**Background**

A rental firm hires out packing stations to food and cosmetics packers, often for a few weeks at a time. It needs a hanging two-axis delta pick robot that moves small packs from belt to tray in one vertical plane. The units travel between sites, are wiped down by hand, get knocked, and are set up by a different technician each time.

**Goals**

- Carry 1 kg, gripper included, with its centre up to 60 mm under the tool face, at up to 6 g.
- Cover a field 350 mm wide and 150 mm high. The full width is needed in the upper 80 mm; below that the field may narrow to 200 mm at the bottom.
- Cross the middle of the field at 3 m/s or more.
- Return to a taught point within 0.3 mm.
- Keep the tool level everywhere. Tool rotation isn't needed.
- Hold the tool where it is when power fails.
- Survive a hand's push of 100 N on the tool across the working plane.
- Need no greasing between rentals. After a drive is exchanged, a technician must restore the zero position with hand tools.

**Constraints**

- 100 robots a year.
- At most 600 mm wide in any position, and 290 mm deep across the working plane, plugs included.
- Beside the beam, 150 mm above its underside is free.
- At most 12 kg, so that one person can lift it into place.
- It hangs under an existing 40 × 40 mm beam. Four M8 screws stand on the beam's centre line, 20 and 90 mm to each side of the middle, with 6 mm dowels at 72 mm.
- The tool face follows ISO 9409-1-25-4-M4.
- Supply is 230 V AC. The robot must meet IP54 against dust and splashes.

# The design

**Loads and reach**

1. **Loads.** At 6 g, 1 kg pulls with 59 N. I allow 0.7 kg for the parts that move with it, so 1.7 kg × 59 m/s² = 100 N in any direction in the plane. The payload's centre hangs 95 mm under the wrist, which gives 59 N × 0.095 m = 5.6 N m of tipping moment. The hand's push adds 100 N across the plane.

2. **Link lengths.** The shoulders stand 100 apart, the arms are 160 long and the forearms 375. The wrist then works 310 to 460 under the shoulders, with the arms between 24° above and 69° below the horizontal. The hardest point is a bottom corner, 484 from the far shoulder, where the elbow opens to 124°. A forearm of 325 would stand almost straight there. Arms of 200 would make the robot 603 wide; these give 523.

**Keeping the tool level**

3. **Two rod chains.** A levelling motor at the wrist would add moving mass and a flexing cable, so rods do the job. On each side an upper rod, a bell crank on the elbow pin and a lower rod form two parallelograms. One side would be enough on paper. But with its arm 68° down, the upper rod's lever shrinks to 50 × cos 68° = 19 mm. The other arm is then at 36° or higher, with a lever of 40 mm or more, so each side covers the other's weak position. The crank's outer leg droops 30°, which keeps the lower rods' lever above 40 mm over the field.

4. **Trimming.** Each rod has an M5 and an M6 end. One turn changes its length by the difference in pitch, 0.2 mm.

**Drives inside 290 mm of depth**

5. **Upright motors.** With in-line motors, the depth adds up to 59 behind the arms' middle plane, 57 to the reducer's face, 47 of gears, 30 of adapter and 99 of motor. That is 292 before any input bearing. Right-angle reducers with the motors standing up need 260, and the motors rise 115 over the beam's underside.

6. **Ratio 35:1.** At 150 rpm an elbow moves at 2.5 m/s. On the field's middle line the tool is slowest at the top, where that gives 2.5 × 0.83 / 0.56 = 3.7 m/s. The motor then runs at 5,250 of its 6,000 rpm. A 50:1 reducer would reach only 2.97 m/s.

7. **Torque, the same on both axes.** The 200 W motor gives 0.64 N m rated and 2.24 peak. Times 35 × 0.9, that is 20.2 and 70.6 N m at the arm. The reducer takes 40 and 72, but the 0.9 is assumed: without loss 78 N m would arrive. The drives' peak must therefore be limited to under 72 / 35 = 2.06 N m, which leaves about 65 at the arm. At the bottom middle, 100 N sideways puts 120 N in each forearm and 120 × 0.16 × 0.92 = 17.6 N m on each shoulder; the worst place and direction need about 20. The other 45 N m accelerates arms, gears and rotors. The motor's brake holds 1.1 × 35 = 38 N m.

8. **Hub flange.** A 25 mm flange joins each reducer's ISO face to its arm. Without it the elbow pins would hit the beam. Two 5 mm dowels on a 36 mm circle back the arm's screws: 72 N m / 36 mm / 19.6 mm² = 102 MPa in shear.

**Joints without play**

9. **Ball bearings, not plain bushes.** In a 25 mm boss, 0.02 mm of clearance lets a tool 375 away rock by 0.3 mm. Each elbow, each crank and each forearm's wrist end therefore turns on two sealed, flanged ball bearings, greased for life and preloaded with shims.

10. **Clamping past the balls.** Capped bushes sit in the inner rings and stand end to end. At 4 N m the M5 nut clamps them with 4 / (0.2 × 0.005) = 4 kN, and none of that passes through a ball.

11. **The push across the plane.** Each elbow takes 50 N × 410 mm over bearings 22 apart. That is 930 N; with preload and direct load it makes about 1,100 N, against a static rating of 1,460.

12. **Forearms.** They alone hold the tool across the plane. Tubes of 12 × 8 in high-modulus carbon (230 GPa along the tube) bend about 3 mm at the wrist under the 100 N push; aluminium would bend over 9. With the joints included I estimate 17 N/mm.

**Base, zero and cables**

13. **Base plate.** It is 6061, 210 × 120 × 30, with a 16 mm floor inside a rim. In steel it would weigh about 1.8 kg more, which would use up the margin to 12 kg.

14. **Zero.** A stepped gauge pin passes through a 5 mm hole in the arm and a 4 mm hole in the base. They line up with the arm 5° below the horizontal.

15. **Cables.** Both motors stand still, so no cable flexes. Each has a power and brake plug and an encoder plug, both IP65. Servo drives and safety relay go in a separate cabinet. The gripper's hose must hang from the customer's frame.

**Making a hundred a year**

- Base, platform, arms, cranks and nut strips: milled from plate, bar or block, since this volume doesn't repay dies. Pocket corners need radii a cutter can follow. Bores that must line up are cut in one holding.
- Forks and tongue: turned from 7075 bar, then milled, with reamed pivots.
- Hub flanges, adapters, posts, rod sleeves, bushes and pin nuts: turned, with milled or drilled details where needed.
- Elbow pins and wrist screw: stainless 420, turned, hardened and ground, so each ground length has an undercut.
- Bought: motors, their plugs, reducers, bearings, shims, ball joints, carbon tubes cut and cross-drilled, and fasteners.

**Assembly and service**

1. Bond forearms and rods on a two-pin jig, which sets their length, and pin them before the epoxy cures.
2. Press in the bearings, pick the shims under a gauge load and bond in the bushes.
3. Screw posts and reducers to the base. The reducer's neck hides two screws, so these come from the rear into a nut strip.
4. Fit adapters and motors, tighten the shaft clamps through the key holes, and plug those.
5. Fit hub flanges, then arms.
6. Close one elbow at a time, with the crank already on its pin. Swing the tongue into the wrist fork and add platform, screw and nut.
7. Fit the rods. Level the platform with one side, then set the other until it runs freely.
8. Hang the robot and zero both encoders with the gauge pin. After a motor exchange, only the motor's part of step 4 and this zeroing are repeated. The brake leaves with the motor, so the arm is strapped to the beam before the motor's screws come out. The loose motor is then turned until its shaft clamp faces the key hole.

**Check against the brief**

- 1 kg at 6 g: to be tested. The tool load needs 20 of 65 N m; the links' own inertia takes part of the rest.
- Field: met, corners included. The farthest is 484 from a shoulder, and the links reach 160 + 375 = 535.
- 3 m/s: met, 3.7 at the slowest height.
- 0.3 mm: to be tested. The reducers' 5 arcmin could give 2 × 0.176 m × 1.45 mrad = 0.5 mm at the bottom. Gravity should hold the gears on one flank at rest. If it doesn't, the reducers need less than 0.3 / (2 × 0.176) = 0.85 mrad, or 2.9 arcmin, at a higher price.
- Level tool, no rotation: met by the parallelograms, once trimmed.
- Holding without power: met from standstill, 38 N m against under 5 from weight. How far a moving tool runs on before the brakes stop it is to be tested.
- 100 N across the plane: to be tested. The elbow bearings reach three quarters of their rating, and each reducer's output must take up to 50 N × 517 mm = 26 N m of tilt at a bottom corner, which its maker has to confirm.
- Zero with hand tools: the gauge pin does it, but how closely isn't shown. Play of 0.04 mm at the holes' 47 mm radius shifts the tool by 0.04 / 47 × 352 = 0.3 mm at the bottom, so pin and holes still need a closer fit specified.
- No greasing: to be tested. The pivot bearings are greased for life, but the life of the booted ball joints isn't known.
- Width 523 of 600, depth 260 of 290, height over the beam's underside 115 of 150: met.
- Mass: met. The parts add up to about 10.5 kg of the 12 allowed.
- Beam and tool face: met, with M8 threads at 20 and 90, 6 mm dowel holes at 72, and four M4 on a 25 mm circle.
- 230 V: met, as motors and drives are 230 V types.
- IP54: to be tested. Motors and reducers are specified without an IP class, which their makers must confirm.
- Wiping and knocks: not shown. The aluminium has no coating yet; one that stands the packers' cleaners must be chosen, and the load of a knock in transit worked out.

Weak spot I accept:

- The tool gives about 6 mm under the push across the plane.

**Sheared fingers and overrunning arms**

- With its arm fully raised, an elbow pin passes 3 mm behind the beam. The links clear each other by as little as 0.4 mm. Both gaps can shear a finger, so the packing station needs a guard round the robot, with its door wired to the safety relay. With that door open, only a hold-to-run switch may let an arm creep onto its gauge pin.
- Only the controller limits the arms. It can't when power fails or the zero is wrong, so a safe end to an overrun is missed. Each arm needs a cushioned stop just past either limit, whose strength, room and jolt on the reducer have to be worked out.

The model that follows has no stops yet, and the robot isn't released without them and the station's guard. Finer reducers wait for the repeatability test.

design.py (build123d, millimetres) builds the pieces and their assembly, and ends with product, the parts list, where each made piece names the folder of its shop programs. Its other words: bodies: what moves as one, the first standing still; joins: how the copies of a body hold; joints: a tree, each at 0 in the pose drawn; loops: pins that close a linkage; couples: gears, screws, belts and cables; cables: drawn only; order: each copy with the way it comes from, and how far; show: about six seconds of the product at work; stands: false if it is held, hung or bolted down; mounted: what a wall, door or bench holds; yearly: how many are made in a year; spec: the ratings, loads, sizes and flows of such a product; drives: what moves each axis; tools: tool points with their payload. Part 1 of 3:

FILE: design.py
"""Two-axis delta pick robot, size 350: a five-bar loop with a double levelling parallelogram on each side."""

import math
from functools import cache

from build123d import *


# ---------------------------------------------------------------- linkage
SIDES = {-1: "left", 1: "right"}
SHOULDER_X = 50
ARM_LENGTH = 160
FOREARM_LENGTH = 375
CRANK_LEG = 50
CRANK_DROOP = 30  # the outer leg, under the horizontal
POSE = {-1: -3, 1: -1.8}  # shoulder angles, downward from the horizontal
SHOULDER_RANGE = (-24, 69)
ENVELOPE_WIDTH, ENVELOPE_FLOOR = 350, 200
ENVELOPE_TOP, ENVELOPE_BOTTOM = 310, 460  # of the wrist, under the shoulders

# ---------------------------------------------------------------- fits
SLIP = 0.02  # off pilots, and off the seats of the pivot bearings' inner rings, where retaining compound fills it
PRESS = 0.01  # of the pivot bearings' outer rings in their light-alloy seats: M7
PIN_PLAY = 0.01  # off the ground pivot pins: h6
DOWEL_PRESS = 0.02  # dowel holes are reamed so much under size
GLUE_PLAY = 0.2
JIG_ROOM = 0.4  # at each end of a tube and round its cross pins, filled with epoxy: the bonding jig sets the length
SLOT_PLAY = 0.06  # of a pivot's bushes between ears or uprights, until the nut closes it, which bends an ear with about 100 MPa
LEAD_IN = 0.5
EDGE = 0.3
PITCH = {2: 0.4, 3: 0.5, 4: 0.7, 5: 0.8, 6: 1, 8: 1.25}
CLEARANCE_HOLE = {2: 2.4, 3: 3.4, 4: 4.5, 5: 5.5, 6: 6.6, 8: 9}
DRILL_POINT = 140

# ---------------------------------------------------------------- base plate
BASE_WIDTH, BASE_TOP, BASE_BOTTOM = 210, 66, -54
BASE_THICK, BASE_FLOOR, SEAT_LEVEL = 30, 16, 14
RIM_SIDE, RIM_TOP = 7, 8
POCKET_RADIUS, RIB_RADIUS = 8, 5
RIB_WIDTH, RIB_END = 7, 10
RIB_LEVEL, NOTCH_LEVEL = 27, 20
NOTCH_LENGTH = 40
SEAT_D = 88
ZERO_CIRCLE, BASE_ZERO_ANGLE, BASE_ZERO_D = 94, 22, 4
# The top edge hangs under a beam of 40 x 40, centred on the screws. From 22 behind the screws the links swing up to 60 over that edge; the motors stand 62 in front of the screws.
FRAME_SCREW_X, FRAME_THREAD, FRAME_THREAD_DEPTH = (-90, -20, 20, 90), 8, 16
FRAME_DOWEL_X, FRAME_DOWEL_D, FRAME_DOWEL_DEPTH = (-72, 72), 6, 10
POST_D, POST_PILOT, POST_PILOT_LENGTH, POST_SEAT_DEPTH, POST_THREAD = 19, 12, 6, 7, 8
POST_FLATS, POST_FLATS_LENGTH, POST_THREAD_DEPTH, POST_STUD_DEPTH = 16, 10, 18, 17

# ---------------------------------------------------------------- reducer: 64 frame, flange output, right-angle input
SPIGOT_D, FLANGE_D, FLANGE_THICK, FLANGE_CIRCLE, FLANGE_HOLE_COUNT = 64, 86, 5, 79, 8
CLOCK_PIN_D, CLOCK_PIN_LENGTH = 4, 20  # in the hole behind the neck
STRIP_THICK, STRIP_END, STRIP_HOLE = 6, 4, 4.2  # the nut strip of the two screws beside the neck, which come from the rear
GEARCASE_D, GEARCASE_LENGTH = 68, 47
CASE_CIRCLE, CASE_SCREW_ANGLES, CASE_FLANGE, SCALLOP_RADIUS = 61, (13, 167, 225, 315), 7, 5.5
OUTPUT_D, OUTPUT_STAND, OUTPUT_CIRCLE, OUTPUT_RECESS, OUTPUT_THREAD, DOWEL_D = 40, 19.5, 31.5, 20, 5, 5  # ISO 9409-1-31.5-4-M5
OUTPUT_RECESS_DEPTH, OUTPUT_THREAD_DEPTH, DOWEL_LENGTH, DOWEL_SEAT = 8, 10, 12, 7
INPUT_AXIS = 87  # from the mounting face
DOME_D, DOME_RADIUS, DOME_CROSS_RADIUS, DOME_CENTRE = 63, 62, 38, (24, 48.5)
DOME_RIB, DOME_BLEND, CREST_WIDTH, CREST_BOSS = 1.5, 4, 2, 5
NECK_D, NECK_FOOT, NECK_TOP, NECK_TONGUE, NECK_NOTCH = 52, 14.5, 36, 28, 22.5
COLLAR_D, COLLAR_FOOT, COLLAR_SEAM = 62, 41, 51.5
MODULE, RING_TEETH, PLANETS = 0.7, 72, 3
FAST_SUN, SLOW_SUN = 12, 18  # 7:1 and 5:1
BEVEL_MODULE, BEVEL_TEETH, BEVEL_BACK, BEVEL_BORE = 1.5, 20, 19, 12
TOOTH_PLAY = 0.06
SLOW_PLANET_Z, SLOW_PLANET_WIDTH = 15, 12
FAST_PLANET_Z, FAST_PLANET_WIDTH = 35.5, 8
PLANET_PIN, PLANET_BORE, NEEDLE_LENGTH, THRUST_GAP, CAGE_THICK = 5, 8, 8, 0.2, 2
OUTPUT_BEARING, OUTPUT_BEARING_Z = (40, 52, 7), (-8, 2)  # 71808
BEVEL_BEARING, BEVEL_BEARING_Z = (12, 28, 8), (49, 60)  # 6001
INPUT_BEARING, INPUT_BEARING_Z = (15, 32, 9), (19, 32)  # 6002
RING_PILOT, RING_PILOT_LENGTH, PRELOAD_SHIM = 55, 1, (40, 45, 0.5)
CARTRIDGE_D, CARTRIDGE_FLANGE, MESH_SHIM = 36, 3, 0.3  # each mitre gear goes in through its cartridge's seat
OUTPUT_SEAL, INPUT_SEAL, INPUT_SEAL_Z = (40, 52, 4), (20, 32, 5), 44
CLAMP_D, CLAMP_FOOT, CLAMP_TOP, CLAMP_OFFSET, CLAMP_SEAT = 32, 63, 76, 10.8, 3
CLAMP_LEVEL = (CLAMP_FOOT + CLAMP_TOP) / 2
FAST_RATIO, SLOW_RATIO = 1 + RING_TEETH / FAST_SUN, 1 + RING_TEETH / SLOW_SUN
FAST_PLANET, SLOW_PLANET = (RING_TEETH - FAST_SUN) // 2, (RING_TEETH - SLOW_SUN) // 2
FAST_ORBIT, SLOW_ORBIT = MODULE * (FAST_SUN + FAST_PLANET) / 2, MODULE * (SLOW_SUN + SLOW_PLANET) / 2
EFFICIENCY = 0.9

# ---------------------------------------------------------------- motor adapter
ADAPTER_HEIGHT, ADAPTER_COLLAR, ADAPTER_CORNER_D = 30, 10.5, 79.4
ADAPTER_PILOT, ADAPTER_PILOT_LENGTH, ADAPTER_BORE, ADAPTER_FLOOR, ADAPTER_CIRCLE = 54, 2.5, 34, 6, 42
SEAM_GAP = 0.2  # the adapter sits on its pilot's face, under its screws
MOTOR_THREAD_DEPTH, KEY_HOLE = 10, 9

# ---------------------------------------------------------------- servo motor: 60 frame, spigot 50, bolt circle 70, shaft 14 x 30
MOTOR_SQUARE, MOTOR_SPIGOT, MOTOR_SPIGOT_LENGTH, MOTOR_CIRCLE, MOTOR_SHAFT, MOTOR_SHAFT_LENGTH = 60, 50, 3, 70, 14, 30
MOTOR_FLANGE, FRAME_TOP, SHIELD_TOP, COVER_TOP, MOTOR_LENGTH = 7, 51.5, 56.5, 97, 99
MOTOR_FLAT, MOTOR_FLUTE, FLUTE_RADIUS = 35, 20, 3.5
TIE_SCREW_AT, COVER_SCREW_AT, TIE_NOTCH = (27, 16.5), (27, -16.5), (6.6, 3.5)
STATOR_D, STATOR_BORE, STATOR_Z, STACK, SLOTS, TOOTH_WIDTH = 54, 30, 14, 30, 12, 4
ROTOR_D, ROTOR_CORE, ROTOR_SEAT, POLES = 29, 24, 18, 10
FRONT_BEARING, FRONT_BEARING_Z = (15, 35, 11), -1  # 6202
REAR_BEARING, REAR_BEARING_Z = (10, 26, 8), 47.5  # 6000
BRAKE_D, BRAKE_DISC_Z, ARMATURE_Z, MAGNET_Z, BRAKE_TOP, BRAKE_GAP = 50, 58.7, 62, 65, 78, 0.1  # the gap lies on each side of the disc
BRAKE_POST_D, BRAKE_POST_R, BRAKE_SCREW_Z, BRAKE_DISC_D = 5, 21, 72, 36
BRAKE_HUB, BRAKE_HUB_Z, SHAFT_FLAT = 14, (57, 61), 4
COIL_BORE, COIL_D, COIL_LENGTH = 20, 33, 10
BRAKE_SPRING, BRAKE_SPRING_R = (3.6, 5, 8), 20.5  # six of 0.7 wire, 12 long when free, 19.5 N each: the brake holds 1.1 N m
ENCODER_D, CODE_DISC_Z, BOARD_Z, BOARD_THICK = 40, 84.5, 88, 1.6
PHASE_LEAD_Z, BRAKE_LEAD_Z, ENCODER_LEAD_Z = 48, 60, 92
MOTOR_TORQUE, MOTOR_PEAK = 0.64, 2.24  # 200 W: what this frame and length give with a brake inside
SHOULDER_RPM = 150  # at the middle of a stroke, where the motor runs at 5250 of its 6000 rpm
POWER_PLUG_Z, POWER_PLUG_FACE, POWER_SCREW_AT, POWER_GLAND = (41.5, 74), 66.5, (13.5, 54), (10.5, 14.5)
ENCODER_PLUG_WIDTH, ENCODER_PLUG_Z, ENCODER_SCREW_AT, ENCODER_GLAND = 22, (76.5, 90.5), (7.8, 83.5), (15, 11.5)
POWER_PLUG_DEPTH, ENCODER_PLUG_DEPTH, ENCODER_GLAND_DEPTH, PLUG_SCREW_SEAT = 12, 25, 20, 7
CABLE_D = 6.5
POWER_SOCKET, POWER_SOCKET_Z, ENCODER_SOCKET, ENCODER_SOCKET_Z = (18, 18, 4), 54, (10, 10, 5), 91

# ---------------------------------------------------------------- upper arm; outlines run round circles (x, y, radius), hollow where the radius is negative
HUB_D, HUB_CHAMFER, HUB_CIRCLE, HUB_THREAD, HUB_BORE = 50, 2, 22, 5, 10
ARM_THICK, HUB_RAISE, WEB_THICK, BOSS_THICK, HUB_RECESS = 30, 3, 3, 25, 3
BOSS_D = 28
ARM_OUTLINE = [(0, 0, HUB_D / 2), (142.5, -7.7, -5), (ARM_LENGTH, 0, BOSS_D / 2), (138, -2, 36), (12, 23.7, 3), (4.5, 29.8, -5)]
ARM_POCKETS = [[(35.7, -4.4, 5), (75.4, 0, 5), (73.8, 15.6, 5), (33.7, 11.8, 5)],
               [(93.3, 1.8, 5), (137, 5.3, 3.5), (165, -5, -25.3), (149.3, 20.3, 4), (138, 5, 22.6), (91.5, 17.8, 5)]]
ARM_WINDOWS = [[(37.8, -1.6, 2.5), (72.8, 2.2, 2.5), (71.7, 12.9, 2.5), (36.7, 9.5, 2.5)],
               [(95.8, 4.3, 2.5), (137.8, 9, 2.5), (165, -5, -27.8), (146, 19.5, 2.5), (140, 12, 11), (94.8, 15.7, 2.5)]]
ARM_RECESS = [(184, -14, 8), (184, 26, 8), (162, 20.5, -5.4), (ARM_LENGTH, 0, BOSS_D / 2 + 1), (141.9, -0.2, -3), (137, -14, 8)]
ARM_ZERO_ANGLE, ARM_ZERO_D = 27, 5  # a stepped gauge pin through arm and base sets the encoder's zero

# ---------------------------------------------------------------- hub flange: takes the arm's four screws to the reducer's ISO face, and sets the links back from the frame
HUB_FLANGE_D, HUB_FLANGE_LENGTH, HUB_SPIGOT_LENGTH, HUB_PLAY = 46, 25, 3, 0.1
HUB_DOWEL_CIRCLE, HUB_THREAD_DEPTH, HUB_SINK_D, HUB_SINK = 36, 12.5, 9.5, 8
DOWEL_SLOT, DOWEL_SLOT_TRAVEL = DOWEL_D + SLIP, 0.4  # each face is centred by one round fit, and clocked by a dowel in a radial slot
HUB_SLOT_DEPTH = DOWEL_LENGTH - DOWEL_SEAT + 0.5  # its floor shuts the reducer's dowel in

# ---------------------------------------------------------------- pivots: each link turns on two sealed, flanged ball bearings, greased for life and preloaded back to back
# The flanges sit on the link's faces. A capped bush is bonded into each inner ring; the nut clamps the bushes nose to nose, so that its force passes no ball.
# The shims under the caps are picked in steps of 0.01 for the preload, and don't change the clamped width. A crank's bearings sit on the elbow pin's stub, with a shim under its nut.
#                                                      arm  tongue  wrist fork  crank
#   preload, N                                         150      60          60     30
#   most on one bearing, N: 1 kg at 6 g                260     150          90     80
#     100 N across the working plane                  1100     320         200    150
#     a jam at the drives' peak torque                 990     560         410    240
#   static rating, N                                  1460     590         590    380
# Bearings are (bore, outside, width, flange, flange's thickness), shims (bore, outside, thickness).
ARM_BEARING, ARM_SHIM = (12, 24, 6, 26.5, 1.5), (12.1, 15, 0.5)  # F6901-2RS
WRIST_BEARING, WRIST_SHIM = (8, 16, 5, 18, 1.1), (8.1, 10, 0.5)  # F688-2RS
CRANK_BEARING, CRANK_SHIM = (8, 14, 4, 15.6, 0.8), (8.1, 10, 1)  # MF148-2RS
CAP_THICK, BUSH_EDGE, SEAT_EDGE = 1, 0.15, 0.2
ELBOW_PIN_D, WRIST_PIN_D = 8, 6
PIN_THREAD, PIN_NUT_D, PIN_FLATS, PIN_KEY, WRIST_HEAD_D = 5, 14, 11, 4, 10
PIN_HEAD_THICK, PIN_NUT_THICK, PIN_KEY_DEPTH = 5, 6, 3
PIN_COLLAR, PIN_LAND, PIN_LAND_D = 2, 0.5, 9.6  # between fork and crank; the land touches the inner ring only
PIN_SHORT = 0.5  # a shank ends so far inside the far ear or upright; at 4 N m the nut clamps with 4 kN, and an elbow's faces grip 25 N m
CRANK_THICK, CRANK_HUB = 6, 26
STUD_SPOT_D, STUD_GRIP = 13.5, 4.5  # each tip is spot-faced for its nut, and the M5 stud stands 1.8 out of that
CRANK_HUB_RADIUS, CRANK_TIP_RADIUS, CRANK_WAIST_RADIUS, CRANK_WAIST_CENTRE = 8, 6, 12, 29

# ---------------------------------------------------------------- forearms and rods; places are measured from the pivot
TUBE_D, ROD_D = 12, 10
TUBE_WALL = {TUBE_D: 2, ROD_D: 1}
SLEEVE_D, SLEEVE_CHAMFER, CROSS_PIN, CROSS_PIN_INSET = 18, 0.8, 3, 6
FORK_WIDTH, FORK_CONE, FORK_LENGTH, FORK_BLEND = 15, (20, 27), 54, 8
SEAM_START, SEAM_DEPTH = 30.5, 0.3  # a line along the front and the rear of each fork's sleeve
FORK_D, FORK_ROOT, FORK_SEAT, FORK_FACE = 43, 17.5, 31, 20.5
WRIST_FACE, WRIST_SLOT, WRIST_EYE_RADIUS = 19.5, 27, 9.5
SCOOP_D, SCOOP_ANGLE = 19, 32  # room for the tongue in the wrist fork's root; with both arms at their lower limit the wrist stands at 33.3 degrees
TONGUE_CONE, TONGUE_NECK, TONGUE_LENGTH = (10, 20), 13.5, 42
TONGUE_SEAT, TONGUE_HEEL, TONGUE_THICK = 20, 15, 21
ROD_SLEEVE_D, ROD_SLEEVE_LENGTH, ROD_SLEEVE_GAP = 12, 25, 7
ROD_SOCKET_DEPTH, ROD_SCREW_IN = 20, 9
BALL_D, BALL_PAD_D = 11, 5
# Stock ball joints SQ5-RS and SQ6-RS. From the ball's centre a stud's shoulder stands 10 and 11 off, its tip 21 and 26.
BALL_JOINT = {5: dict(head=16, back=8, reach=27, shank=9, collar=11, flats=9, nut=2.5), 6: dict(head=19, back=9.5, reach=30, shank=10, collar=13, flats=11, nut=3)}
BALL_STUD = {5: dict(stand=10, length=11, thread=8, shoulder=9, hexagon=7, height=4), 6: dict(stand=11, length=15, thread=11, shoulder=10, hexagon=8, height=5)}
STUD_SHOULDER, STUD_NUT = 0.5, 4.7
STUD_RECESS = (6.2, BALL_STUD[6]["length"] - BALL_STUD[6]["thread"] + 0.5)  # in posts and lugs, for the plain part of an M6 stud

# ---------------------------------------------------------------- platform
TOOL_DROP, FOOT_THICK, FOOT_WIDTH, FOOT_CHAMFER = 35, 5, 31, 1.5
UPRIGHT_WIDTH, UPRIGHT_FILLET, LUG_WIDTH = 20, 4, 17
WINDOW_WIDTH, WINDOW_TOP, WINDOW_BOTTOM, WINDOW_RADIUS = 10, 7.5, 28.5, 4.2
FOOT_LENGTH, UPRIGHT_THICK, BAR_WIDTH, HEAD_SINK, HEAD_SINK_D = 70, 6, 14, 1.5, 11
TOOL_CIRCLE, TOOL_THREAD, TOOL_BORE, TOOL_DOWEL_D = 25, 4, 16, 4  # ISO 9409-1-25-4-M4

# ---------------------------------------------------------------- depths, toward the viewer from the arms' middle plane
ELBOW_CAP = BOSS_THICK / 2 + ARM_BEARING[4] + ARM_SHIM[2] + CAP_THICK  # the outer faces of the bushes
TONGUE_CAP, EAR_CAP = (face + WRIST_BEARING[4] + WRIST_SHIM[2] + CAP_THICK for face in (TONGUE_THICK / 2, WRIST_FACE))
ELBOW_SLOT, UPRIGHT_GAP = 2 * ELBOW_CAP + SLOT_PLAY, 2 * EAR_CAP + SLOT_PLAY
CRANK_SPAN = CRANK_HUB + 2 * CRANK_BEARING[4]  # over its two bearings
CRANK_PLANE = -FORK_FACE - PIN_COLLAR - PIN_LAND - CRANK_SPAN / 2  # the middle of its hub
CRANK_SEAT_FACE = CRANK_HUB / 2 - CRANK_THICK  # where the ball studs sit, from there
ROD_PLANE = CRANK_PLANE + CRANK_SEAT_FACE - BALL_STUD[5]["stand"]
STUD_FACE = ROD_PLANE + BALL_STUD[6]["stand"]
UPRIGHT_FACE = UPRIGHT_GAP / 2 + UPRIGHT_THICK
WRIST_HEAD = UPRIGHT_FACE - HEAD_SINK  # under the wrist screw's head
HUB_REAR, HUB_SEAT = -ARM_THICK / 2 - HUB_RAISE, ARM_THICK / 2 - HUB_RECESS
BASE_REAR = HUB_SEAT + HUB_FLANGE_LENGTH + OUTPUT_STAND - SEAT_LEVEL
POST_LENGTH = BASE_REAR - STUD_FACE

UP = (Align.CENTER, Align.CENTER, Align.MIN)
DOWN = (Align.CENTER, Align.CENTER, Align.MAX)


# ================================================================ sketches and features that pieces share
def polar(radius, angle):
    return Vector(radius * math.cos(math.radians(angle)), radius * math.sin(math.radians(angle)))


def ring_of(diameter, count, first=0):
    return [polar(diameter / 2, first + 360 * k / count) for k in range(count)]


def outer_leg(side):
    return polar(CRANK_LEG, 90 - side * (90 + CRANK_DROOP))


def round_circles(circles):
    """The face inside a band that runs anticlockwise round circles (x, y, radius); it passes a negative radius on the hollow side."""
    runs = []
    for (x0, y0, r0), (x1, y1, r1) in zip(circles, circles[1:] + circles[:1]):
        heading = math.degrees(math.atan2(y1 - y0, x1 - x0) - math.asin((r1 - r0) / math.hypot(x1 - x0, y1 - y0)))
        runs.append((Vector(x0, y0) + polar(r0, heading - 90), Vector(x1, y1) + polar(r1, heading - 90), polar(1, heading)))
    edges = []
    for (start, end, heading), following, circle in zip(runs, runs[1:] + runs[:1], circles[1:] + circles[:1]):
        edges.append(Edge.make_line(start, end))
        if circle[2]:
            edges.append(Edge.make_tangent_arc(end, heading, following[0]))
    return Face(Wire(edges))


def half_section(points, plane=Plane.XZ):
    """A face to revolve, from (radius, height) corners; on Plane.XY they are (length, radius)."""
    return plane * Face(Wire.make_polygon([(a, b, 0) for a, b in points]))


def point_length(diameter):
    return diameter / 2 / math.tan(math.radians(DRILL_POINT / 2))


def core_size(thread):
    return math.ceil(round((thread - PITCH[thread]) * 10, 3)) / 10


def core_depth(thread, depth):
    return depth + 3 * PITCH[thread]


def through_hole(diameter, depth, mouth=EDGE, far=0):
    """A hole down from z = 0, chamfered at its mouth and its far end."""
    r = diameter / 2
    ends = [(r, far - depth), (r + far, -depth)] if far else [(r, -depth)]
    return Solid.revolve(half_section([(0, 0), (r + mouth, 0), (r, -mouth), *ends, (0, -depth)]), 360, Axis.Z)


def blind_hole(diameter, depth, drill, drilled, mouth=EDGE):
    """A tapped or reamed hole down from z = 0, with the drilled hole and its point under it."""
    r = diameter / 2
    rim = [(r + mouth, 0), (r, -mouth)] if mouth else [(r, 0)]
    corners = [(0, 0), *rim, (r, -depth), (drill / 2, -depth), (drill / 2, -drilled), (0, -drilled - point_length(drill))]
    return Solid.revolve(half_section(corners), 360, Axis.Z)


def tapped_hole(thread, depth):
    return blind_hole(thread, depth, core_size(thread), core_depth(thread, depth))


def dowel_hole(diameter, depth, mouth=EDGE):
    return blind_hole(diameter, depth, diameter - 0.2, depth + 1, mouth)


def bearing_seat(bearing, length):
    """One bore for the two bearings of a link. Its middle is the origin."""
    return Pos(Z=length / 2) * through_hole(bearing[1] - PRESS, length, SEAT_EDGE, SEAT_EDGE)


def cut(feature, *places):
    with Locations(*places):
        add(feature, mode=Mode.SUBTRACT)


def barrel(diameter, start, end, mode=Mode.ADD):
    with Locations((0, 0, start)):
        Cylinder(diameter / 2, end - start, align=UP, mode=mode)


def hexagon(across_flats, start, end, mode=Mode.ADD):
    extrude(Face(Wire.make_polygon([corner + Vector(0, 0, start) for corner in ring_of(across_flats / math.cos(math.pi / 6), 6)])), end - start, dir=(0, 0, 1), mode=mode)


def spur_outline(teeth, play=TOOTH_PLAY, addendum=1.0, dedendum=1.25):
    """Involute teeth of 20 degrees, one of them on +x."""
    pitch = MODULE * teeth / 2
    tip, root, foot = pitch + addendum * MODULE, pitch - dedendum * MODULE, pitch * math.cos(math.radians(20))
    radii = (max(root, foot), pitch, tip)
    edges = []
    for k in range(teeth):
        middle = 360 * k / teeth
        rise, fall = ([polar(r, middle + way * half_tooth(MODULE, teeth, r, play)) for r in radii] for way in (-1, 1))
        low = half_tooth(MODULE, teeth, radii[0], play)
        edges += [Edge.make_three_point_arc(*rise), Edge.make_line(rise[2], fall[2]), Edge.make_three_point_arc(*fall[::-1])]
        if foot > root:
            edges += [Edge.make_line(polar(root, middle - low), rise[0]), Edge.make_line(fall[0], polar(root, middle + low))]
        edges.append(Edge.make_line(polar(root, middle + low), polar(root, middle + 360 / teeth - low)))
    return Face(Wire(edges))


def half_tooth(module, teeth, radius, play):
    """Half the angle that an involute tooth fills at that radius."""
    pitch = module * teeth / 2
    pressure = math.radians(20)
    there = math.acos(min(pitch * math.cos(pressure) / radius, 1))
    return math.degrees((math.pi * module / 2 - play) / (2 * pitch) + math.tan(pressure) - pressure - math.tan(there) + there)


# ================================================================ made pieces
BASE_MIDDLE = (BASE_TOP + BASE_BOTTOM) / 2
POCKET_WIDTH, POCKET_HEIGHT = BASE_WIDTH - 2 * RIM_SIDE, BASE_TOP - BASE_BOTTOM - 2 * RIM_TOP
SHOULDERS = [Vector(side * SHOULDER_X, 0) for side in SIDES]
FLANGE_RING = ring_of(FLANGE_CIRCLE, FLANGE_HOLE_COUNT, 90)
CLOCK_HOLES = [shoulder + FLANGE_RING[0] for shoulder in SHOULDERS]
FLANGE_HOLES = [shoulder + hole for shoulder in SHOULDERS for hole in FLANGE_RING[2:-1]]
STRIP_ENDS = [FLANGE_RING[1], FLANGE_RING[-1]]
STRIP_HOLES = [shoulder + hole for shoulder in SHOULDERS for hole in STRIP_ENDS]
POST_HOLES = [shoulder + Vector(0, CRANK_LEG) for shoulder in SHOULDERS]
BASE_ZERO_HOLES = [shoulder + polar(ZERO_CIRCLE / 2, 90 - side * (90 - BASE_ZERO_ANGLE)) for side, shoulder in zip(SIDES, SHOULDERS)]


def base_outline():
    return Pos(0, BASE_MIDDLE) * Face.make_rect(BASE_WIDTH, BASE_TOP - BASE_BOTTOM)


def base_pocket(x0, x1, r0, r1):
    low, high = BASE_MIDDLE - POCKET_HEIGHT / 2, BASE_MIDDLE + POCKET_HEIGHT / 2
    return round_circles([(x0 + r0, low + r0, r0), (x1 - r1, low + r1, r1), (x1 - r1, high - r1, r1), (x0 + r0, high - r0, r0)])


BASE_TRAY = base_pocket(-POCKET_WIDTH / 2, POCKET_WIDTH / 2, POCKET_RADIUS, POCKET_RADIUS)
BASE_POCKETS = [base_pocket(-POCKET_WIDTH / 2, -RIB_WIDTH / 2, POCKET_RADIUS, RIB_RADIUS), base_pocket(RIB_WIDTH / 2, POCKET_WIDTH / 2, RIB_RADIUS, POCKET_RADIUS)]


@cache
def make_base_plate():
    """Origin on the rear face, midway between the shoulder axes."""
    slope = BASE_THICK - NOTCH_LEVEL
    with BuildPart() as base:
        extrude(base_outline(), BASE_THICK, dir=(0, 0, 1))
        extrude(Pos(Z=RIB_LEVEL) * BASE_TRAY, BASE_THICK, dir=(0, 0, 1), mode=Mode.SUBTRACT)
        for pocket in BASE_POCKETS:
            extrude(Pos(Z=BASE_FLOOR) * pocket, BASE_THICK, dir=(0, 0, 1), mode=Mode.SUBTRACT)
        with Locations((0, BASE_MIDDLE, NOTCH_LEVEL)):
            Box(2 * RIB_WIDTH, POCKET_HEIGHT - 2 * RIB_END, slope, align=UP, mode=Mode.SUBTRACT)
        with BuildSketch(Plane.YZ):  # a notch in each side of the rim
            with Locations((BASE_MIDDLE, BASE_THICK)):
                Trapezoid(NOTCH_LENGTH + 2 * slope, slope, 45, rotation=180, align=(Align.CENTER, Align.MIN))
        extrude(amount=BASE_WIDTH, both=True, mode=Mode.SUBTRACT)
        with Locations(Pos(Z=SEAT_LEVEL)):
            with Locations(*SHOULDERS):
                Cylinder(SEAT_D / 2, BASE_FLOOR - SEAT_LEVEL, align=UP, mode=Mode.SUBTRACT)
            cut(through_hole(SPIGOT_D, SEAT_LEVEL, LEAD_IN, LEAD_IN), *SHOULDERS)
            cut(through_hole(4, SEAT_LEVEL), *FLANGE_HOLES)
            cut(through_hole(CLEARANCE_HOLE[4], SEAT_LEVEL, EDGE, EDGE), *STRIP_HOLES)
            cut(through_hole(CLOCK_PIN_D - DOWEL_PRESS, SEAT_LEVEL), *CLOCK_HOLES)
        with Locations(Pos(Z=BASE_FLOOR)):
            cut(through_hole(CLEARANCE_HOLE[POST_THREAD], BASE_FLOOR), *POST_HOLES)
        cut(through_hole(POST_PILOT, POST_SEAT_DEPTH, LEAD_IN), *[Pos(at) * Rot(X=180) for at in POST_HOLES])
        cut(through_hole(BASE_ZERO_D, BASE_FLOOR), *[Pos(at) * Rot(X=180) for at in BASE_ZERO_HOLES])
        with Locations(Pos(0, BASE_TOP, BASE_FLOOR / 2) * Rot(X=-90)):  # the face that hangs on the machine's frame
            cut(tapped_hole(FRAME_THREAD, FRAME_THREAD_DEPTH), *[(x, 0) for x in FRAME_SCREW_X])
            cut(dowel_hole(FRAME_DOWEL_D, FRAME_DOWEL_DEPTH), *[(x, 0) for x in FRAME_DOWEL_X])
    return base.part


STRIP_OUTLINE = [(0, 0, FLANGE_D / 2), (STRIP_ENDS[0].X, STRIP_ENDS[0].Y, STRIP_END), (0, 0, -GEARCASE_D / 2 - 1), (STRIP_ENDS[1].X, STRIP_ENDS[1].Y, STRIP_END)]


@cache
def make_nut_strip():
    """Hangs on the clocking dowel behind the reducer's neck. Origin on the shoulder axis, on the flange."""
    with BuildPart() as strip:
        extrude(round_circles(STRIP_OUTLINE), STRIP_THICK, dir=(0, 0, 1))
        with Locations(Pos(Z=STRIP_THICK)):
            cut(through_hole(4, STRIP_THICK, EDGE, EDGE), *STRIP_ENDS)
            cut(through_hole(STRIP_HOLE, STRIP_THICK, EDGE, EDGE), FLANGE_RING[0])
    return strip.part


def spanner_flats(across, start, end):
    for way in (-1, 1):
        with Locations((0, way * across, start)):
            Box(2 * across, across, end - start, align=UP, mode=Mode.SUBTRACT)


POST_PROFILE = [((POST_PILOT - SLIP) / 2 - LEAD_IN, POST_PILOT_LENGTH), ((POST_PILOT - SLIP) / 2, POST_PILOT_LENGTH - LEAD_IN), ((POST_PILOT - SLIP) / 2, 0),
                (POST_D / 2 - EDGE, 0), (POST_D / 2, -EDGE), (POST_D / 2, LEAD_IN - POST_LENGTH), (POST_D / 2 - LEAD_IN, -POST_LENGTH)]


@cache
def make_pivot_post():
    """Carries an upper rod's ball stud out to the rods' plane. Origin on its shoulder."""
    with BuildPart() as post:
        revolve(half_section([(0, POST_PILOT_LENGTH), *POST_PROFILE, (0, -POST_LENGTH)]), Axis.Z)
        cut(tapped_hole(POST_THREAD, POST_THREAD_DEPTH), Pos(Z=POST_PILOT_LENGTH))
        with Locations(Pos(Z=-POST_LENGTH) * Rot(X=180)):
            cut(tapped_hole(6, POST_STUD_DEPTH), (0, 0))
            cut(through_hole(*STUD_RECESS), (0, 0))
        spanner_flats(POST_FLATS, -POST_LENGTH, POST_FLATS_LENGTH - POST_LENGTH)
    return post.part


ADAPTER_OUTSIDE = [((ADAPTER_PILOT - SLIP) / 2 - LEAD_IN, -ADAPTER_PILOT_LENGTH), ((ADAPTER_PILOT - SLIP) / 2, LEAD_IN - ADAPTER_PILOT_LENGTH), ((ADAPTER_PILOT - SLIP) / 2, 0),
                   (COLLAR_D / 2 - EDGE, 0), (COLLAR_D / 2, EDGE), (COLLAR_D / 2, ADAPTER_COLLAR), (ADAPTER_CORNER_D / 2, ADAPTER_COLLAR), (ADAPTER_CORNER_D / 2, ADAPTER_HEIGHT)]
ADAPTER_INSIDE = [(MOTOR_SPIGOT / 2 + LEAD_IN, ADAPTER_HEIGHT), (MOTOR_SPIGOT / 2, ADAPTER_HEIGHT - LEAD_IN), (MOTOR_SPIGOT / 2, ADAPTER_FLOOR),
                  (ADAPTER_BORE / 2, ADAPTER_FLOOR), (ADAPTER_BORE / 2, -ADAPTER_PILOT_LENGTH)]
ADAPTER_HOLES, MOTOR_HOLES = ring_of(ADAPTER_CIRCLE, 4, 45), ring_of(MOTOR_CIRCLE, 4, 45)
KEY_HOLE_PLACE = Pos(MOTOR_SQUARE / 2, CLAMP_OFFSET, CLAMP_LEVEL - COLLAR_SEAM) * Rot(Y=90)


@cache
def make_motor_adapter():
    """A square block on a round collar. Origin under its collar."""
    with BuildPart() as adapter:
        revolve(half_section(ADAPTER_OUTSIDE + ADAPTER_INSIDE), Axis.Z)
        with BuildSketch(Plane.XY.offset(ADAPTER_COLLAR)):
            Circle(ADAPTER_CORNER_D)
            Rectangle(MOTOR_SQUARE, MOTOR_SQUARE, mode=Mode.SUBTRACT)
        extrude(amount=ADAPTER_HEIGHT, mode=Mode.SUBTRACT)
        with Locations(Pos(Z=ADAPTER_HEIGHT)):
            cut(tapped_hole(4, MOTOR_THREAD_DEPTH), *MOTOR_HOLES)
        with Locations(Pos(Z=ADAPTER_FLOOR)):
            with Locations(*ADAPTER_HOLES):
                Cylinder(CLEARANCE_HOLE[4] / 2, ADAPTER_FLOOR + ADAPTER_PILOT_LENGTH, align=DOWN, mode=Mode.SUBTRACT)
        cut(through_hole(KEY_HOLE, MOTOR_SQUARE / 2), KEY_HOLE_PLACE)  # for the key of the shaft clamp, on the outer side
    return adapter.part


HUB_HOLES, HUB_DOWELS, ARM_ZERO_HOLE = ring_of(HUB_CIRCLE, 4), ring_of(HUB_DOWEL_CIRCLE, 2), polar(ZERO_CIRCLE / 2, ARM_ZERO_ANGLE)
OUTPUT_HOLES, OUTPUT_DOWEL = ring_of(OUTPUT_CIRCLE, 4, 45), polar(OUTPUT_CIRCLE / 2, 90)
HUB_RIM, HUB_SPIGOT, HUB_TOP = (HUB_FLANGE_D - HUB_PLAY) / 2, (OUTPUT_RECESS - SLIP) / 2, HUB_FLANGE_LENGTH + HUB_SPIGOT_LENGTH
HUB_PROFILE = [(HUB_SPIGOT - LEAD_IN, HUB_TOP), (HUB_SPIGOT, HUB_TOP - LEAD_IN), (HUB_SPIGOT, HUB_FLANGE_LENGTH), (HUB_RIM - LEAD_IN, HUB_FLANGE_LENGTH),
               (HUB_RIM, HUB_FLANGE_LENGTH - LEAD_IN), (HUB_RIM, LEAD_IN), (HUB_RIM - LEAD_IN, 0)]


def slot_ends(at):
    return [at + at.normalized() * way * DOWEL_SLOT_TRAVEL / 2 for way in (-1, 1)]


def slot_outline(at, width=DOWEL_SLOT):
    return round_circles([(end.X, end.Y, width / 2) for end in slot_ends(at)])


def dowel_slot(at, level, depth):
    """A slot along the radius, down from that level, with a chamfered mouth."""
    extrude(Pos(Z=level) * slot_outline(at), depth, dir=(0, 0, -1), mode=Mode.SUBTRACT)
    loft([Pos(Z=level) * slot_outline(at, DOWEL_SLOT + 2 * EDGE), Pos(Z=level - EDGE) * slot_outline(at)], ruled=True, mode=Mode.SUBTRACT)


@cache
def make_hub_flange():
    """Origin on the face that the arm is screwed to; the spigot at +z enters the reducer's output, ISO 9409-1-31.5-4-M5."""
    with BuildPart() as flange:
        revolve(half_section([(0, HUB_TOP), *HUB_PROFILE, (0, 0)]), Axis.Z)
        with Locations(Rot(X=180)):
            cut(through_hole(HUB_BORE, HUB_TOP), (0, 0))
            cut(through_hole(CLEARANCE_HOLE[OUTPUT_THREAD], HUB_FLANGE_LENGTH), *OUTPUT_HOLES)
            cut(through_hole(HUB_SINK_D, HUB_SINK), *OUTPUT_HOLES)
            cut(tapped_hole(HUB_THREAD, HUB_THREAD_DEPTH), *HUB_HOLES)
            cut(dowel_hole(DOWEL_D - DOWEL_PRESS, DOWEL_LENGTH / 2), *HUB_DOWELS)
        dowel_slot(OUTPUT_DOWEL, HUB_FLANGE_LENGTH, HUB_SLOT_DEPTH)
    return flange.part


@cache
def make_right_upper_arm():
    """Origin on the shoulder axis in the middle plane; the hub flange sits in the recess at +z."""
    with BuildPart() as arm:
        extrude(round_circles(ARM_OUTLINE), ARM_THICK / 2, both=True)
        barrel(HUB_D, HUB_REAR, -ARM_THICK / 2)
        chamfer(arm.edges().group_by(Axis.Z)[0], HUB_CHAMFER)
        for way in (-1, 1):
            for pocket in ARM_POCKETS:
                extrude(Pos(Z=way * WEB_THICK / 2) * round_circles(pocket), ARM_THICK, dir=(0, 0, way), mode=Mode.SUBTRACT)
            extrude(Pos(Z=way * BOSS_THICK / 2) * round_circles(ARM_RECESS), ARM_THICK, dir=(0, 0, way), mode=Mode.SUBTRACT)
        for window in ARM_WINDOWS:
            extrude(round_circles(window), ARM_THICK, both=True, mode=Mode.SUBTRACT)
        cut(through_hole(HUB_FLANGE_D, HUB_RECESS, LEAD_IN), Pos(Z=ARM_THICK / 2))
        with Locations(Pos(Z=HUB_SEAT)):
            cut(through_hole(HUB_BORE, HUB_SEAT - HUB_REAR, EDGE, EDGE), (0, 0))
            cut(through_hole(CLEARANCE_HOLE[HUB_THREAD], HUB_SEAT - HUB_REAR, EDGE, EDGE), *HUB_HOLES)
            cut(dowel_hole(DOWEL_D, DOWEL_SEAT), HUB_DOWELS[1])
        dowel_slot(HUB_DOWELS[0], HUB_SEAT, DOWEL_SEAT)
        cut(through_hole(ARM_ZERO_D, ARM_THICK, EDGE, EDGE), ARM_ZERO_HOLE + Vector(0, 0, ARM_THICK / 2))
        cut(bearing_seat(ARM_BEARING, BOSS_THICK), (ARM_LENGTH, 0))
    return arm.part


@cache
def make_left_upper_arm():
    with BuildPart() as arm:
        add(make_right_upper_arm())
        mirror(about=Plane.YZ, mode=Mode.REPLACE)
    return arm.part


CRANK_HOLES = [outer_leg(1), Vector(0, CRANK_LEG)]
CRANK_WAIST = polar(CRANK_WAIST_CENTRE, (90 - CRANK_DROOP) / 2)
CRANK_OUTLINE = [(0, 0, CRANK_HUB_RADIUS), (outer_leg(1).X, outer_leg(1).Y, CRANK_TIP_RADIUS), (CRANK_WAIST.X, CRANK_WAIST.Y, -CRANK_WAIST_RADIUS), (0, CRANK_LEG, CRANK_TIP_RADIUS)]


@cache
def make_bell_crank():
    """The same piece serves both sides, a third of a turn apart. Its two holes are reamed to the ball studs' size."""
    with BuildPart() as crank:
        extrude(Pos(Z=CRANK_SEAT_FACE) * round_circles(CRANK_OUTLINE), CRANK_THICK, dir=(0, 0, 1))
        barrel(2 * CRANK_HUB_RADIUS, -CRANK_HUB / 2, CRANK_SEAT_FACE)  # the hub reaches back, so that the rods pull between its bearings
        cut(bearing_seat(CRANK_BEARING, CRANK_HUB), (0, 0))
        with Locations(*CRANK_HOLES):
            barrel(STUD_SPOT_D, CRANK_SEAT_FACE + STUD_GRIP, CRANK_HUB / 2, Mode.SUBTRACT)
            cut(through_hole(5 + SLIP, STUD_GRIP, EDGE, EDGE), Pos(Z=CRANK_SEAT_FACE + STUD_GRIP))
    return crank.part


def tube_socket(length, depth, outside, tube, chamfer_size):
    """(length, radius) corners of a sleeve's mouth and of the bore that a tube is bonded in."""
    bore = (tube + GLUE_PLAY) / 2
    return [(length - chamfer_size, outside / 2), (length, outside / 2 - chamfer_size), (length, bore + EDGE), (length - EDGE, bore), (length - depth, bore), (length - depth, 0)]


def cross_pin_hole(length):
    with Locations((length - CROSS_PIN_INSET, 0)):
        Cylinder((CROSS_PIN - DOWEL_PRESS) / 2, 2 * SLEEVE_D, mode=Mode.SUBTRACT)


FORK_PROFILE = [(FORK_CONE[0], FORK_D / 2), (FORK_CONE[1], SLEEVE_D / 2), *tube_socket(FORK_LENGTH, FORK_LENGTH - FORK_SEAT, SLEEVE_D, TUBE_D, SLEEVE_CHAMFER)]
FORK_FLARE = (FORK_CONE[1] + 5, SLEEVE_D / 2 + 1.8)  # where the side faces have run out of the cone
FORK_LEAD_IN = 1
ELBOW_FORK = dict(eye=FORK_WIDTH / 2, slot=ELBOW_SLOT, face=FORK_FACE, spot=PIN_NUT_D + 3)
WRIST_FORK = dict(eye=WRIST_EYE_RADIUS, slot=WRIST_SLOT, face=WRIST_FACE, spot=UPRIGHT_WIDTH + 2)


def fork_outline(eye):
    """As seen along the pin. An eye that is wider than the neck blends into it."""
    side = FORK_WIDTH / 2 + FORK_BLEND
    waist = [(math.sqrt((eye + FORK_BLEND) ** 2 - side**2) + EDGE, side, -FORK_BLEND)] if eye > FORK_WIDTH / 2 else []
    half = [(FORK_LENGTH + 1, FORK_FLARE[1], 0), (*FORK_FLARE, 0), (FORK_CONE[0], side, -FORK_BLEND), *waist]
    return [(0, 0, eye), *[(x, -y, r) for x, y, r in half[::-1]], *half]


def sleeve_seam():
    """A vee along x, with its root on the origin."""
    rise = 2 * SEAM_DEPTH
    with BuildPart() as vee:
        with BuildSketch(Plane.YZ):
            Polygon((0, 0), (rise, rise), (-rise, rise), align=None)
        extrude(amount=FORK_LENGTH)
        revolve(half_section([(0, 0), (rise, rise), (0, rise)], Plane.YZ), Axis.Z, 180)
    return vee.part


def fork(eye, slot, face, spot):
    """Origin on the pin, which lies along z; the tube leaves along +x."""
    seam = sleeve_seam()
    with BuildPart() as piece:
        revolve(half_section([(-eye - 1, 0), (-eye - 1, FORK_D / 2), *FORK_PROFILE], Plane.XY), Axis.X)
        extrude(round_circles(fork_outline(eye)), FORK_D, both=True, mode=Mode.INTERSECT)
        with BuildSketch(Plane.XZ):
            flank = [(-eye - 1, slot / 2 + FORK_LEAD_IN + 1), (FORK_LEAD_IN - eye, slot / 2), (FORK_ROOT, slot / 2)]
            Polygon(*[(x, -z) for x, z in flank], *flank[::-1], align=None)
        extrude(amount=FORK_D, both=True, mode=Mode.SUBTRACT)
        with Locations(Location(), Rot(X=180)):
            barrel(spot, face, FORK_D, Mode.SUBTRACT)
            cut(seam, (SEAM_START, 0, SLEEVE_D / 2 - SEAM_DEPTH))
        cross_pin_hole(FORK_LENGTH)
    return piece.part


@cache
def make_elbow_fork():
    with BuildPart() as piece:
        add(fork(**ELBOW_FORK))
        cut(through_hole(ELBOW_PIN_D, 2 * FORK_FACE), Rot(X=180) * Pos(Z=FORK_FACE))
    return piece.part


@cache
def make_wrist_fork():
    with BuildPart() as piece:
        add(fork(**WRIST_FORK))
        cut(bearing_seat(WRIST_BEARING, 2 * WRIST_FACE), (0, 0))
        with Locations(Rot(Z=-SCOOP_ANGLE) * Rot(Y=90)):
            barrel(SCOOP_D, 0, FORK_LENGTH, Mode.SUBTRACT)
    return piece.part


TONGUE_PROFILE = [(TONGUE_CONE[0], TONGUE_NECK / 2), (TONGUE_CONE[1], SLEEVE_D / 2), *tube_socket(TONGUE_LENGTH, TONGUE_LENGTH - TONGUE_SEAT, SLEEVE_D, TUBE_D, SLEEVE_CHAMFER)]
TONGUE_OUTLINE = [(0, 0, WRIST_EYE_RADIUS), (TONGUE_CONE[0], -TONGUE_HEEL / 2, 0), (TONGUE_CONE[0], TONGUE_HEEL / 2, 0)]


@cache
def make_wrist_tongue():
    """Ends the right forearm, inside the wrist fork. Origin on the pin."""
    with BuildPart() as tongue:
        extrude(round_circles(TONGUE_OUTLINE), TONGUE_THICK / 2, both=True)
        revolve(half_section([(TONGUE_CONE[0], 0), *TONGUE_PROFILE], Plane.XY), Axis.X)
        cut(bearing_seat(WRIST_BEARING, TONGUE_THICK), (0, 0))
        cross_pin_hole(TONGUE_LENGTH)
    return tongue.part


def relief(thread):
    """Diameter and width of the groove in which a thread ends."""
    return round(thread - 1.4 * PITCH[thread], 1), 2 * PITCH[thread]


ROD_STUD = ROD_SLEEVE_GAP + ROD_SCREW_IN
ROD_SOCKET = tube_socket(ROD_SLEEVE_LENGTH, ROD_SOCKET_DEPTH, ROD_SLEEVE_D, ROD_D, 0.2)


def rod_sleeve(thread):
    """Origin at the root of its threaded stud, which points along -x."""
    groove, width = relief(thread)
    stud = [(-ROD_STUD, 0), (-ROD_STUD, groove / 2), ((thread - groove) / 2 - ROD_STUD, thread / 2), (-width, thread / 2), (-width, groove / 2), (0, groove / 2)]
    body = [(0, ROD_SLEEVE_D / 2 - LEAD_IN), (LEAD_IN, ROD_SLEEVE_D / 2), *ROD_SOCKET]
    with BuildPart() as sleeve:
        revolve(half_section(stud + body, Plane.XY), Axis.X)
        cross_pin_hole(ROD_SLEEVE_LENGTH)
    return sleeve.part


@cache
def make_rod_sleeve_m5():
    return rod_sleeve(5)


@cache
def make_rod_sleeve_m6():
    return rod_sleeve(6)


FOOT_TOP = FOOT_THICK - TOOL_DROP
LUGS = [outer_leg(side) for side in SIDES]
BAR_END = outer_leg(1).X + LUG_WIDTH / 2
TOOL_HOLES, TOOL_DOWEL = ring_of(TOOL_CIRCLE, 4, 45), polar(TOOL_CIRCLE / 2, 90)


def platform_outline():
    """The upright between the two lugs, as seen along the wrist pin."""
    r, x, y = UPRIGHT_FILLET, outer_leg(1).X, outer_leg(1).Y
    half = [(BAR_END, -TOOL_DROP, 0), (x, y, LUG_WIDTH / 2), (x - LUG_WIDTH / 2 - r, FOOT_TOP + r, -r), (UPRIGHT_WIDTH / 2 + r, FOOT_TOP + r, -r)]
    return round_circles([*half, (0, 0, UPRIGHT_WIDTH / 2), *[(-a, b, c) for a, b, c in half[::-1]]])


def platform_plan():
    """The foot and the cross bar, as (x, z) on the tool face."""
    x, z, c, r = FOOT_WIDTH / 2, FOOT_LENGTH / 2, FOOT_CHAMFER, UPRIGHT_FILLET + 1
    rear, front = STUD_FACE, STUD_FACE + BAR_WIDTH
    half = [(x - c, -z, 0), (x, c - z, 0), (x + r - 1, rear - r + 1, 1 - r), (BAR_END, rear, 0), (BAR_END, front, 0), (x + r, front + r, -r), (x, z - c, 0), (x - c, z, 0)]
    return round_circles([*half, *[(-a, b, c) for a, b, c in half[::-1]]])


def platform_window():
    x, r = WINDOW_WIDTH / 2 - WINDOW_RADIUS, WINDOW_RADIUS
    return round_circles([(-x, r - WINDOW_BOTTOM, r), (x, r - WINDOW_BOTTOM, r), (x, -WINDOW_TOP - r, r), (-x, -WINDOW_TOP - r, r)])

@cache
def make_platform():
    """Origin on the wrist pin, which lies along z; the tool face looks along -y."""
    span = 2 * (UPRIGHT_WIDTH / 2 + UPRIGHT_FILLET)
    with BuildPart() as platform:
        with BuildSketch(Plane.XZ.offset(-FOOT_TOP)):  # what stands on the foot: two uprights and two lugs
            with Locations(*[(0, way * (UPRIGHT_GAP / 2 + UPRIGHT_FACE) / 2) for way in (-1, 1)]):
                Rectangle(span, UPRIGHT_FACE - UPRIGHT_GAP / 2)
            with Locations(*[(lug.X, STUD_FACE + BAR_WIDTH / 2) for lug in LUGS]):
                Rectangle(LUG_WIDTH + 2 * UPRIGHT_FILLET, BAR_WIDTH)
        extrude(amount=-2 * TOOL_DROP)
        extrude(Plane.XZ.offset(TOOL_DROP) * platform_plan(), FOOT_THICK, dir=(0, 1, 0))
        extrude(platform_outline(), FOOT_LENGTH, both=True, mode=Mode.INTERSECT)
        extrude(platform_window(), FOOT_LENGTH, both=True, mode=Mode.SUBTRACT)
        with BuildSketch(Plane.YZ):  # lead-in for the wrist fork
            top, half = UPRIGHT_WIDTH / 2, UPRIGHT_GAP / 2
            Polygon((top - FORK_LEAD_IN, -half), (top + 1, -half - FORK_LEAD_IN - 1), (top + 1, half + FORK_LEAD_IN + 1), (top - FORK_LEAD_IN, half), align=None)
        extrude(amount=UPRIGHT_WIDTH, both=True, mode=Mode.SUBTRACT)
        cut(through_hole(HEAD_SINK_D, HEAD_SINK), Pos(Z=UPRIGHT_FACE))
        cut(through_hole(WRIST_PIN_D, WRIST_HEAD + UPRIGHT_FACE), Pos(Z=WRIST_HEAD))
        with Locations(*[Pos(lug.X, lug.Y, STUD_FACE) * Rot(X=180) for lug in LUGS]):  # tapped for the M6 ball studs
            cut(through_hole(6, BAR_WIDTH), (0, 0))
            cut(through_hole(*STUD_RECESS), (0, 0))
        with Locations(Plane.XZ.offset(TOOL_DROP)):  # the tool face, ISO 9409-1-25-4-M4
            cut(through_hole(TOOL_THREAD, FOOT_THICK), *TOOL_HOLES)
            cut(through_hole(TOOL_BORE, FOOT_THICK), (0, 0))
            cut(through_hole(TOOL_DOWEL_D, FOOT_THICK), TOOL_DOWEL)
    return platform.part


PIN_UNDERCUT = (0.4, 0.8)  # off the diameter, and wide: where the grinding wheel runs out
PIN_KEY_PILOT, PIN_KEY_DRILLED = PIN_KEY + 0.1, PIN_KEY_DEPTH + 0.8
PIN_TAIL = PIN_NUT_THICK + 1.5
# Ground lengths as (diameter, root, shoulder), along z
ELBOW_SHANK = (ELBOW_PIN_D - PIN_PLAY, 0, 2 * FORK_FACE - PIN_SHORT)
CRANK_STUB = (CRANK_BEARING[0] - SLIP, -PIN_COLLAR - PIN_LAND, -PIN_COLLAR - PIN_LAND - CRANK_SPAN - CRANK_SHIM[2])
WRIST_SHANK = (WRIST_PIN_D - PIN_PLAY, 0, WRIST_HEAD + UPRIGHT_FACE - PIN_SHORT)


def threaded_shank(diameter, root, shoulder):
    """(radius, z) corners from a shank's root to the end of its thread."""
    groove, width = relief(PIN_THREAD)
    r, neck, length = diameter / 2, (diameter - PIN_UNDERCUT[0]) / 2, abs(shoulder - root)
    end = length + PIN_TAIL
    corners = [(neck, 0), (neck, PIN_UNDERCUT[1]), (r, PIN_UNDERCUT[1]), (r, length - EDGE), (r - EDGE, length), (groove / 2, length), (groove / 2, length + width),
               (PIN_THREAD / 2, length + width), (PIN_THREAD / 2, end - (PIN_THREAD - groove) / 2), (groove / 2, end), (0, end)]
    return [(radius, root + math.copysign(along, shoulder - root)) for radius, along in corners]


@cache
def make_elbow_pin():
    """Origin where its collar bears on the fork. The shank at +z clamps the fork on the arm's bushes; the stub at -z carries the crank."""
    collar = [(PIN_LAND_D / 2, CRANK_STUB[1]), (PIN_LAND_D / 2, -PIN_COLLAR), (PIN_NUT_D / 2, -PIN_COLLAR), (PIN_NUT_D / 2, 0)]
    with BuildPart() as pin:
        revolve(half_section([*threaded_shank(*CRANK_STUB)[::-1], *collar, *threaded_shank(*ELBOW_SHANK)]), Axis.Z)
    return pin.part


@cache
def make_wrist_screw():
    """Origin under its head; the shank points along +z."""
    head, top = WRIST_HEAD_D / 2, -PIN_HEAD_THICK
    with BuildPart() as screw:
        revolve(half_section([(0, top), (head - LEAD_IN, top), (head, top + LEAD_IN), (head, 0), *threaded_shank(*WRIST_SHANK)]), Axis.Z)
        cut(blind_hole(PIN_KEY_PILOT, PIN_KEY_DEPTH, PIN_KEY_PILOT, PIN_KEY_DRILLED, LEAD_IN), Pos(Z=top) * Rot(X=180))
        hexagon(PIN_KEY, top, top + PIN_KEY_DEPTH, Mode.SUBTRACT)
    return screw.part


# An elbow's cap is as wide as the arm's boss, and covers the bearing's seal against splashes
ELBOW_BUSH = dict(bore=ELBOW_PIN_D, seat=ARM_BEARING[0] - SLIP, cap=BOSS_D, length=ELBOW_CAP)
TONGUE_BUSH = dict(bore=WRIST_PIN_D, seat=WRIST_BEARING[0] - SLIP, cap=WRIST_BEARING[3], length=TONGUE_CAP)
EAR_BUSH = TONGUE_BUSH | dict(length=EAR_CAP - TONGUE_CAP)


def bush_outside(seat, cap, length):
    """(radius, z) corners from the nose to the cap's outer face."""
    return [(seat / 2 - BUSH_EDGE, -length), (seat / 2, BUSH_EDGE - length), (seat / 2, -CAP_THICK), (cap / 2, -CAP_THICK), (cap / 2, -EDGE), (cap / 2 - EDGE, 0)]


def capped_bush(bore, seat, cap, length):
    """It hangs from its cap's outer face."""
    with BuildPart() as bush:
        revolve(half_section([(0, -length), *bush_outside(seat, cap, length), (0, 0)]), Axis.Z)
        cut(through_hole(bore, length, BUSH_EDGE, BUSH_EDGE), (0, 0))
    return bush.part


@cache
def make_elbow_bush():
    return capped_bush(**ELBOW_BUSH)


@cache
def make_tongue_bush():
    return capped_bush(**TONGUE_BUSH)


@cache
def make_ear_bush():
    return capped_bush(**EAR_BUSH)


@cache
def make_pin_nut():
    with BuildPart() as nut:
        barrel(PIN_NUT_D, 0, PIN_NUT_THICK)
        chamfer(nut.edges().group_by(Axis.Z)[-1], LEAD_IN)
        cut(through_hole(PIN_THREAD, PIN_NUT_THICK, EDGE, EDGE), Pos(Z=PIN_NUT_THICK))
        spanner_flats(PIN_FLATS, 0, PIN_NUT_THICK)
    return nut.part


# ================================================================ bought: bearings, seals, fasteners
def race(size):
    return size[0] + 0.3 * (size[1] - size[0])


@cache
def make_inner_ring(size):
    with BuildPart() as ring:
        barrel(race(size), 0, size[2])
        barrel(size[0], 0, size[2], Mode.SUBTRACT)
    return ring.part


@cache
def make_outer_ring(size):
    shoulder = size[1] - 0.3 * (size[1] - size[0])
    with BuildPart() as ring:
        barrel(size[1], 0, size[2])
        barrel(race(size) + 0.1, 0, size[2], Mode.SUBTRACT)
        barrel(shoulder, 0, EDGE, Mode.SUBTRACT)
        barrel(shoulder, size[2] - EDGE, size[2], Mode.SUBTRACT)
    return ring.part


@cache
def make_flanged_ring(size):
    """An outer ring with a flange at its top."""
    _, outside, width, flange, thick = size
    with BuildPart() as ring:
        barrel(flange, width - thick, width)
        barrel(outside, 0, width, Mode.SUBTRACT)
        add(make_outer_ring(size))
    return ring.part


@cache
def make_lip_seal(size):
    """Its closed side stands on z = 0; the lip is drawn as free, so that it presses on the shaft."""
    shaft, outside, width = size[0] / 2, size[1] / 2, size[2]
    with BuildPart() as seal:
        revolve(half_section([(shaft + 1, 0), (outside, 0), (outside, width), (outside - 1.5, width), (outside - 1.5, 1.2), (shaft + 2, 1.2),
                              (shaft + 1.5, width - 0.5), (shaft - 0.6, width - 0.5), (shaft - 0.6, width - 1.2)]), Axis.Z)
    return seal.part


CAP_HEAD = {2: (3.8, 1.5), 3: (5.5, 2.5), 4: (7, 3), 5: (8.5, 4), 6: (10, 5), 8: (13, 6)}  # ISO 4762: head and key


@cache
def make_cap_screw(thread, length, head_height=None):
    head, key = CAP_HEAD[thread]
    height = head_height or thread
    with BuildPart() as screw:
        barrel(head, 0, height)
        barrel(thread, -length, 0)
        chamfer(screw.edges().group_by(Axis.Z)[0] + screw.edges().group_by(Axis.Z)[-1], thread / 10)
        hexagon(key, 0.45 * height, height, Mode.SUBTRACT)
    return screw.part


@cache
def make_nut(thread, height):
    flats = {5: 8, 6: 10}[thread]
    with BuildPart() as nut:
        revolve(half_section([(thread / 2, 0), (flats / 2, 0), (0.6 * flats, 0.08 * flats), (0.6 * flats, height - 0.08 * flats), (flats / 2, height), (thread / 2, height)]), Axis.Z)
        hexagon(flats, 0, height, Mode.INTERSECT)
    return nut.part


@cache
def make_ring(size):
    with BuildPart() as ring:
        barrel(size[1], 0, size[2])
        barrel(size[0], 0, size[2], Mode.SUBTRACT)
    return ring.part


@cache
def make_dowel(diameter, length):
    with BuildPart() as dowel:
        barrel(diameter, 0, length)
        chamfer(dowel.edges().filter_by(GeomType.CIRCLE), EDGE)
    return dowel.part


@cache
def make_key_hole_plug():
    """Its two ribs are drawn as free: the hole squeezes the wall under them by a fifth."""
    with BuildPart() as plug:
        barrel(KEY_HOLE - 0.2, -4.5, 0)
        for level in (-2, -3.8):
            barrel(KEY_HOLE + 0.5, level, level + 0.8)
        barrel(KEY_HOLE + 2, 0, 0.6)
        barrel(KEY_HOLE - 2, -4.5, -0.5, Mode.SUBTRACT)
    return plug.part


# ================================================================ bought: tubes and ball joints
def sleeve_root(thread):
    return BALL_JOINT[thread]["reach"] + ROD_SLEEVE_GAP


@cache
def make_tube(diameter, start, end, first_pin, second_pin):
    """A carbon tube along x, cut to length and cross-drilled by its maker; places are measured from the link's first pivot."""
    with BuildPart() as tube:
        with BuildSketch(Plane.YZ.offset(start + JIG_ROOM)):
            Circle(diameter / 2)
            Circle(diameter / 2 - TUBE_WALL[diameter], mode=Mode.SUBTRACT)
        extrude(amount=end - start - 2 * JIG_ROOM)
        with Locations((first_pin, 0), (second_pin, 0)):
            Cylinder(CROSS_PIN / 2 + JIG_ROOM, 2 * diameter, mode=Mode.SUBTRACT)
    return tube.part


def make_forearm_tube(wrist_seat, wrist_length):
    return make_tube(TUBE_D, FORK_SEAT, FOREARM_LENGTH - wrist_seat, FORK_LENGTH - CROSS_PIN_INSET, FOREARM_LENGTH - wrist_length + CROSS_PIN_INSET)
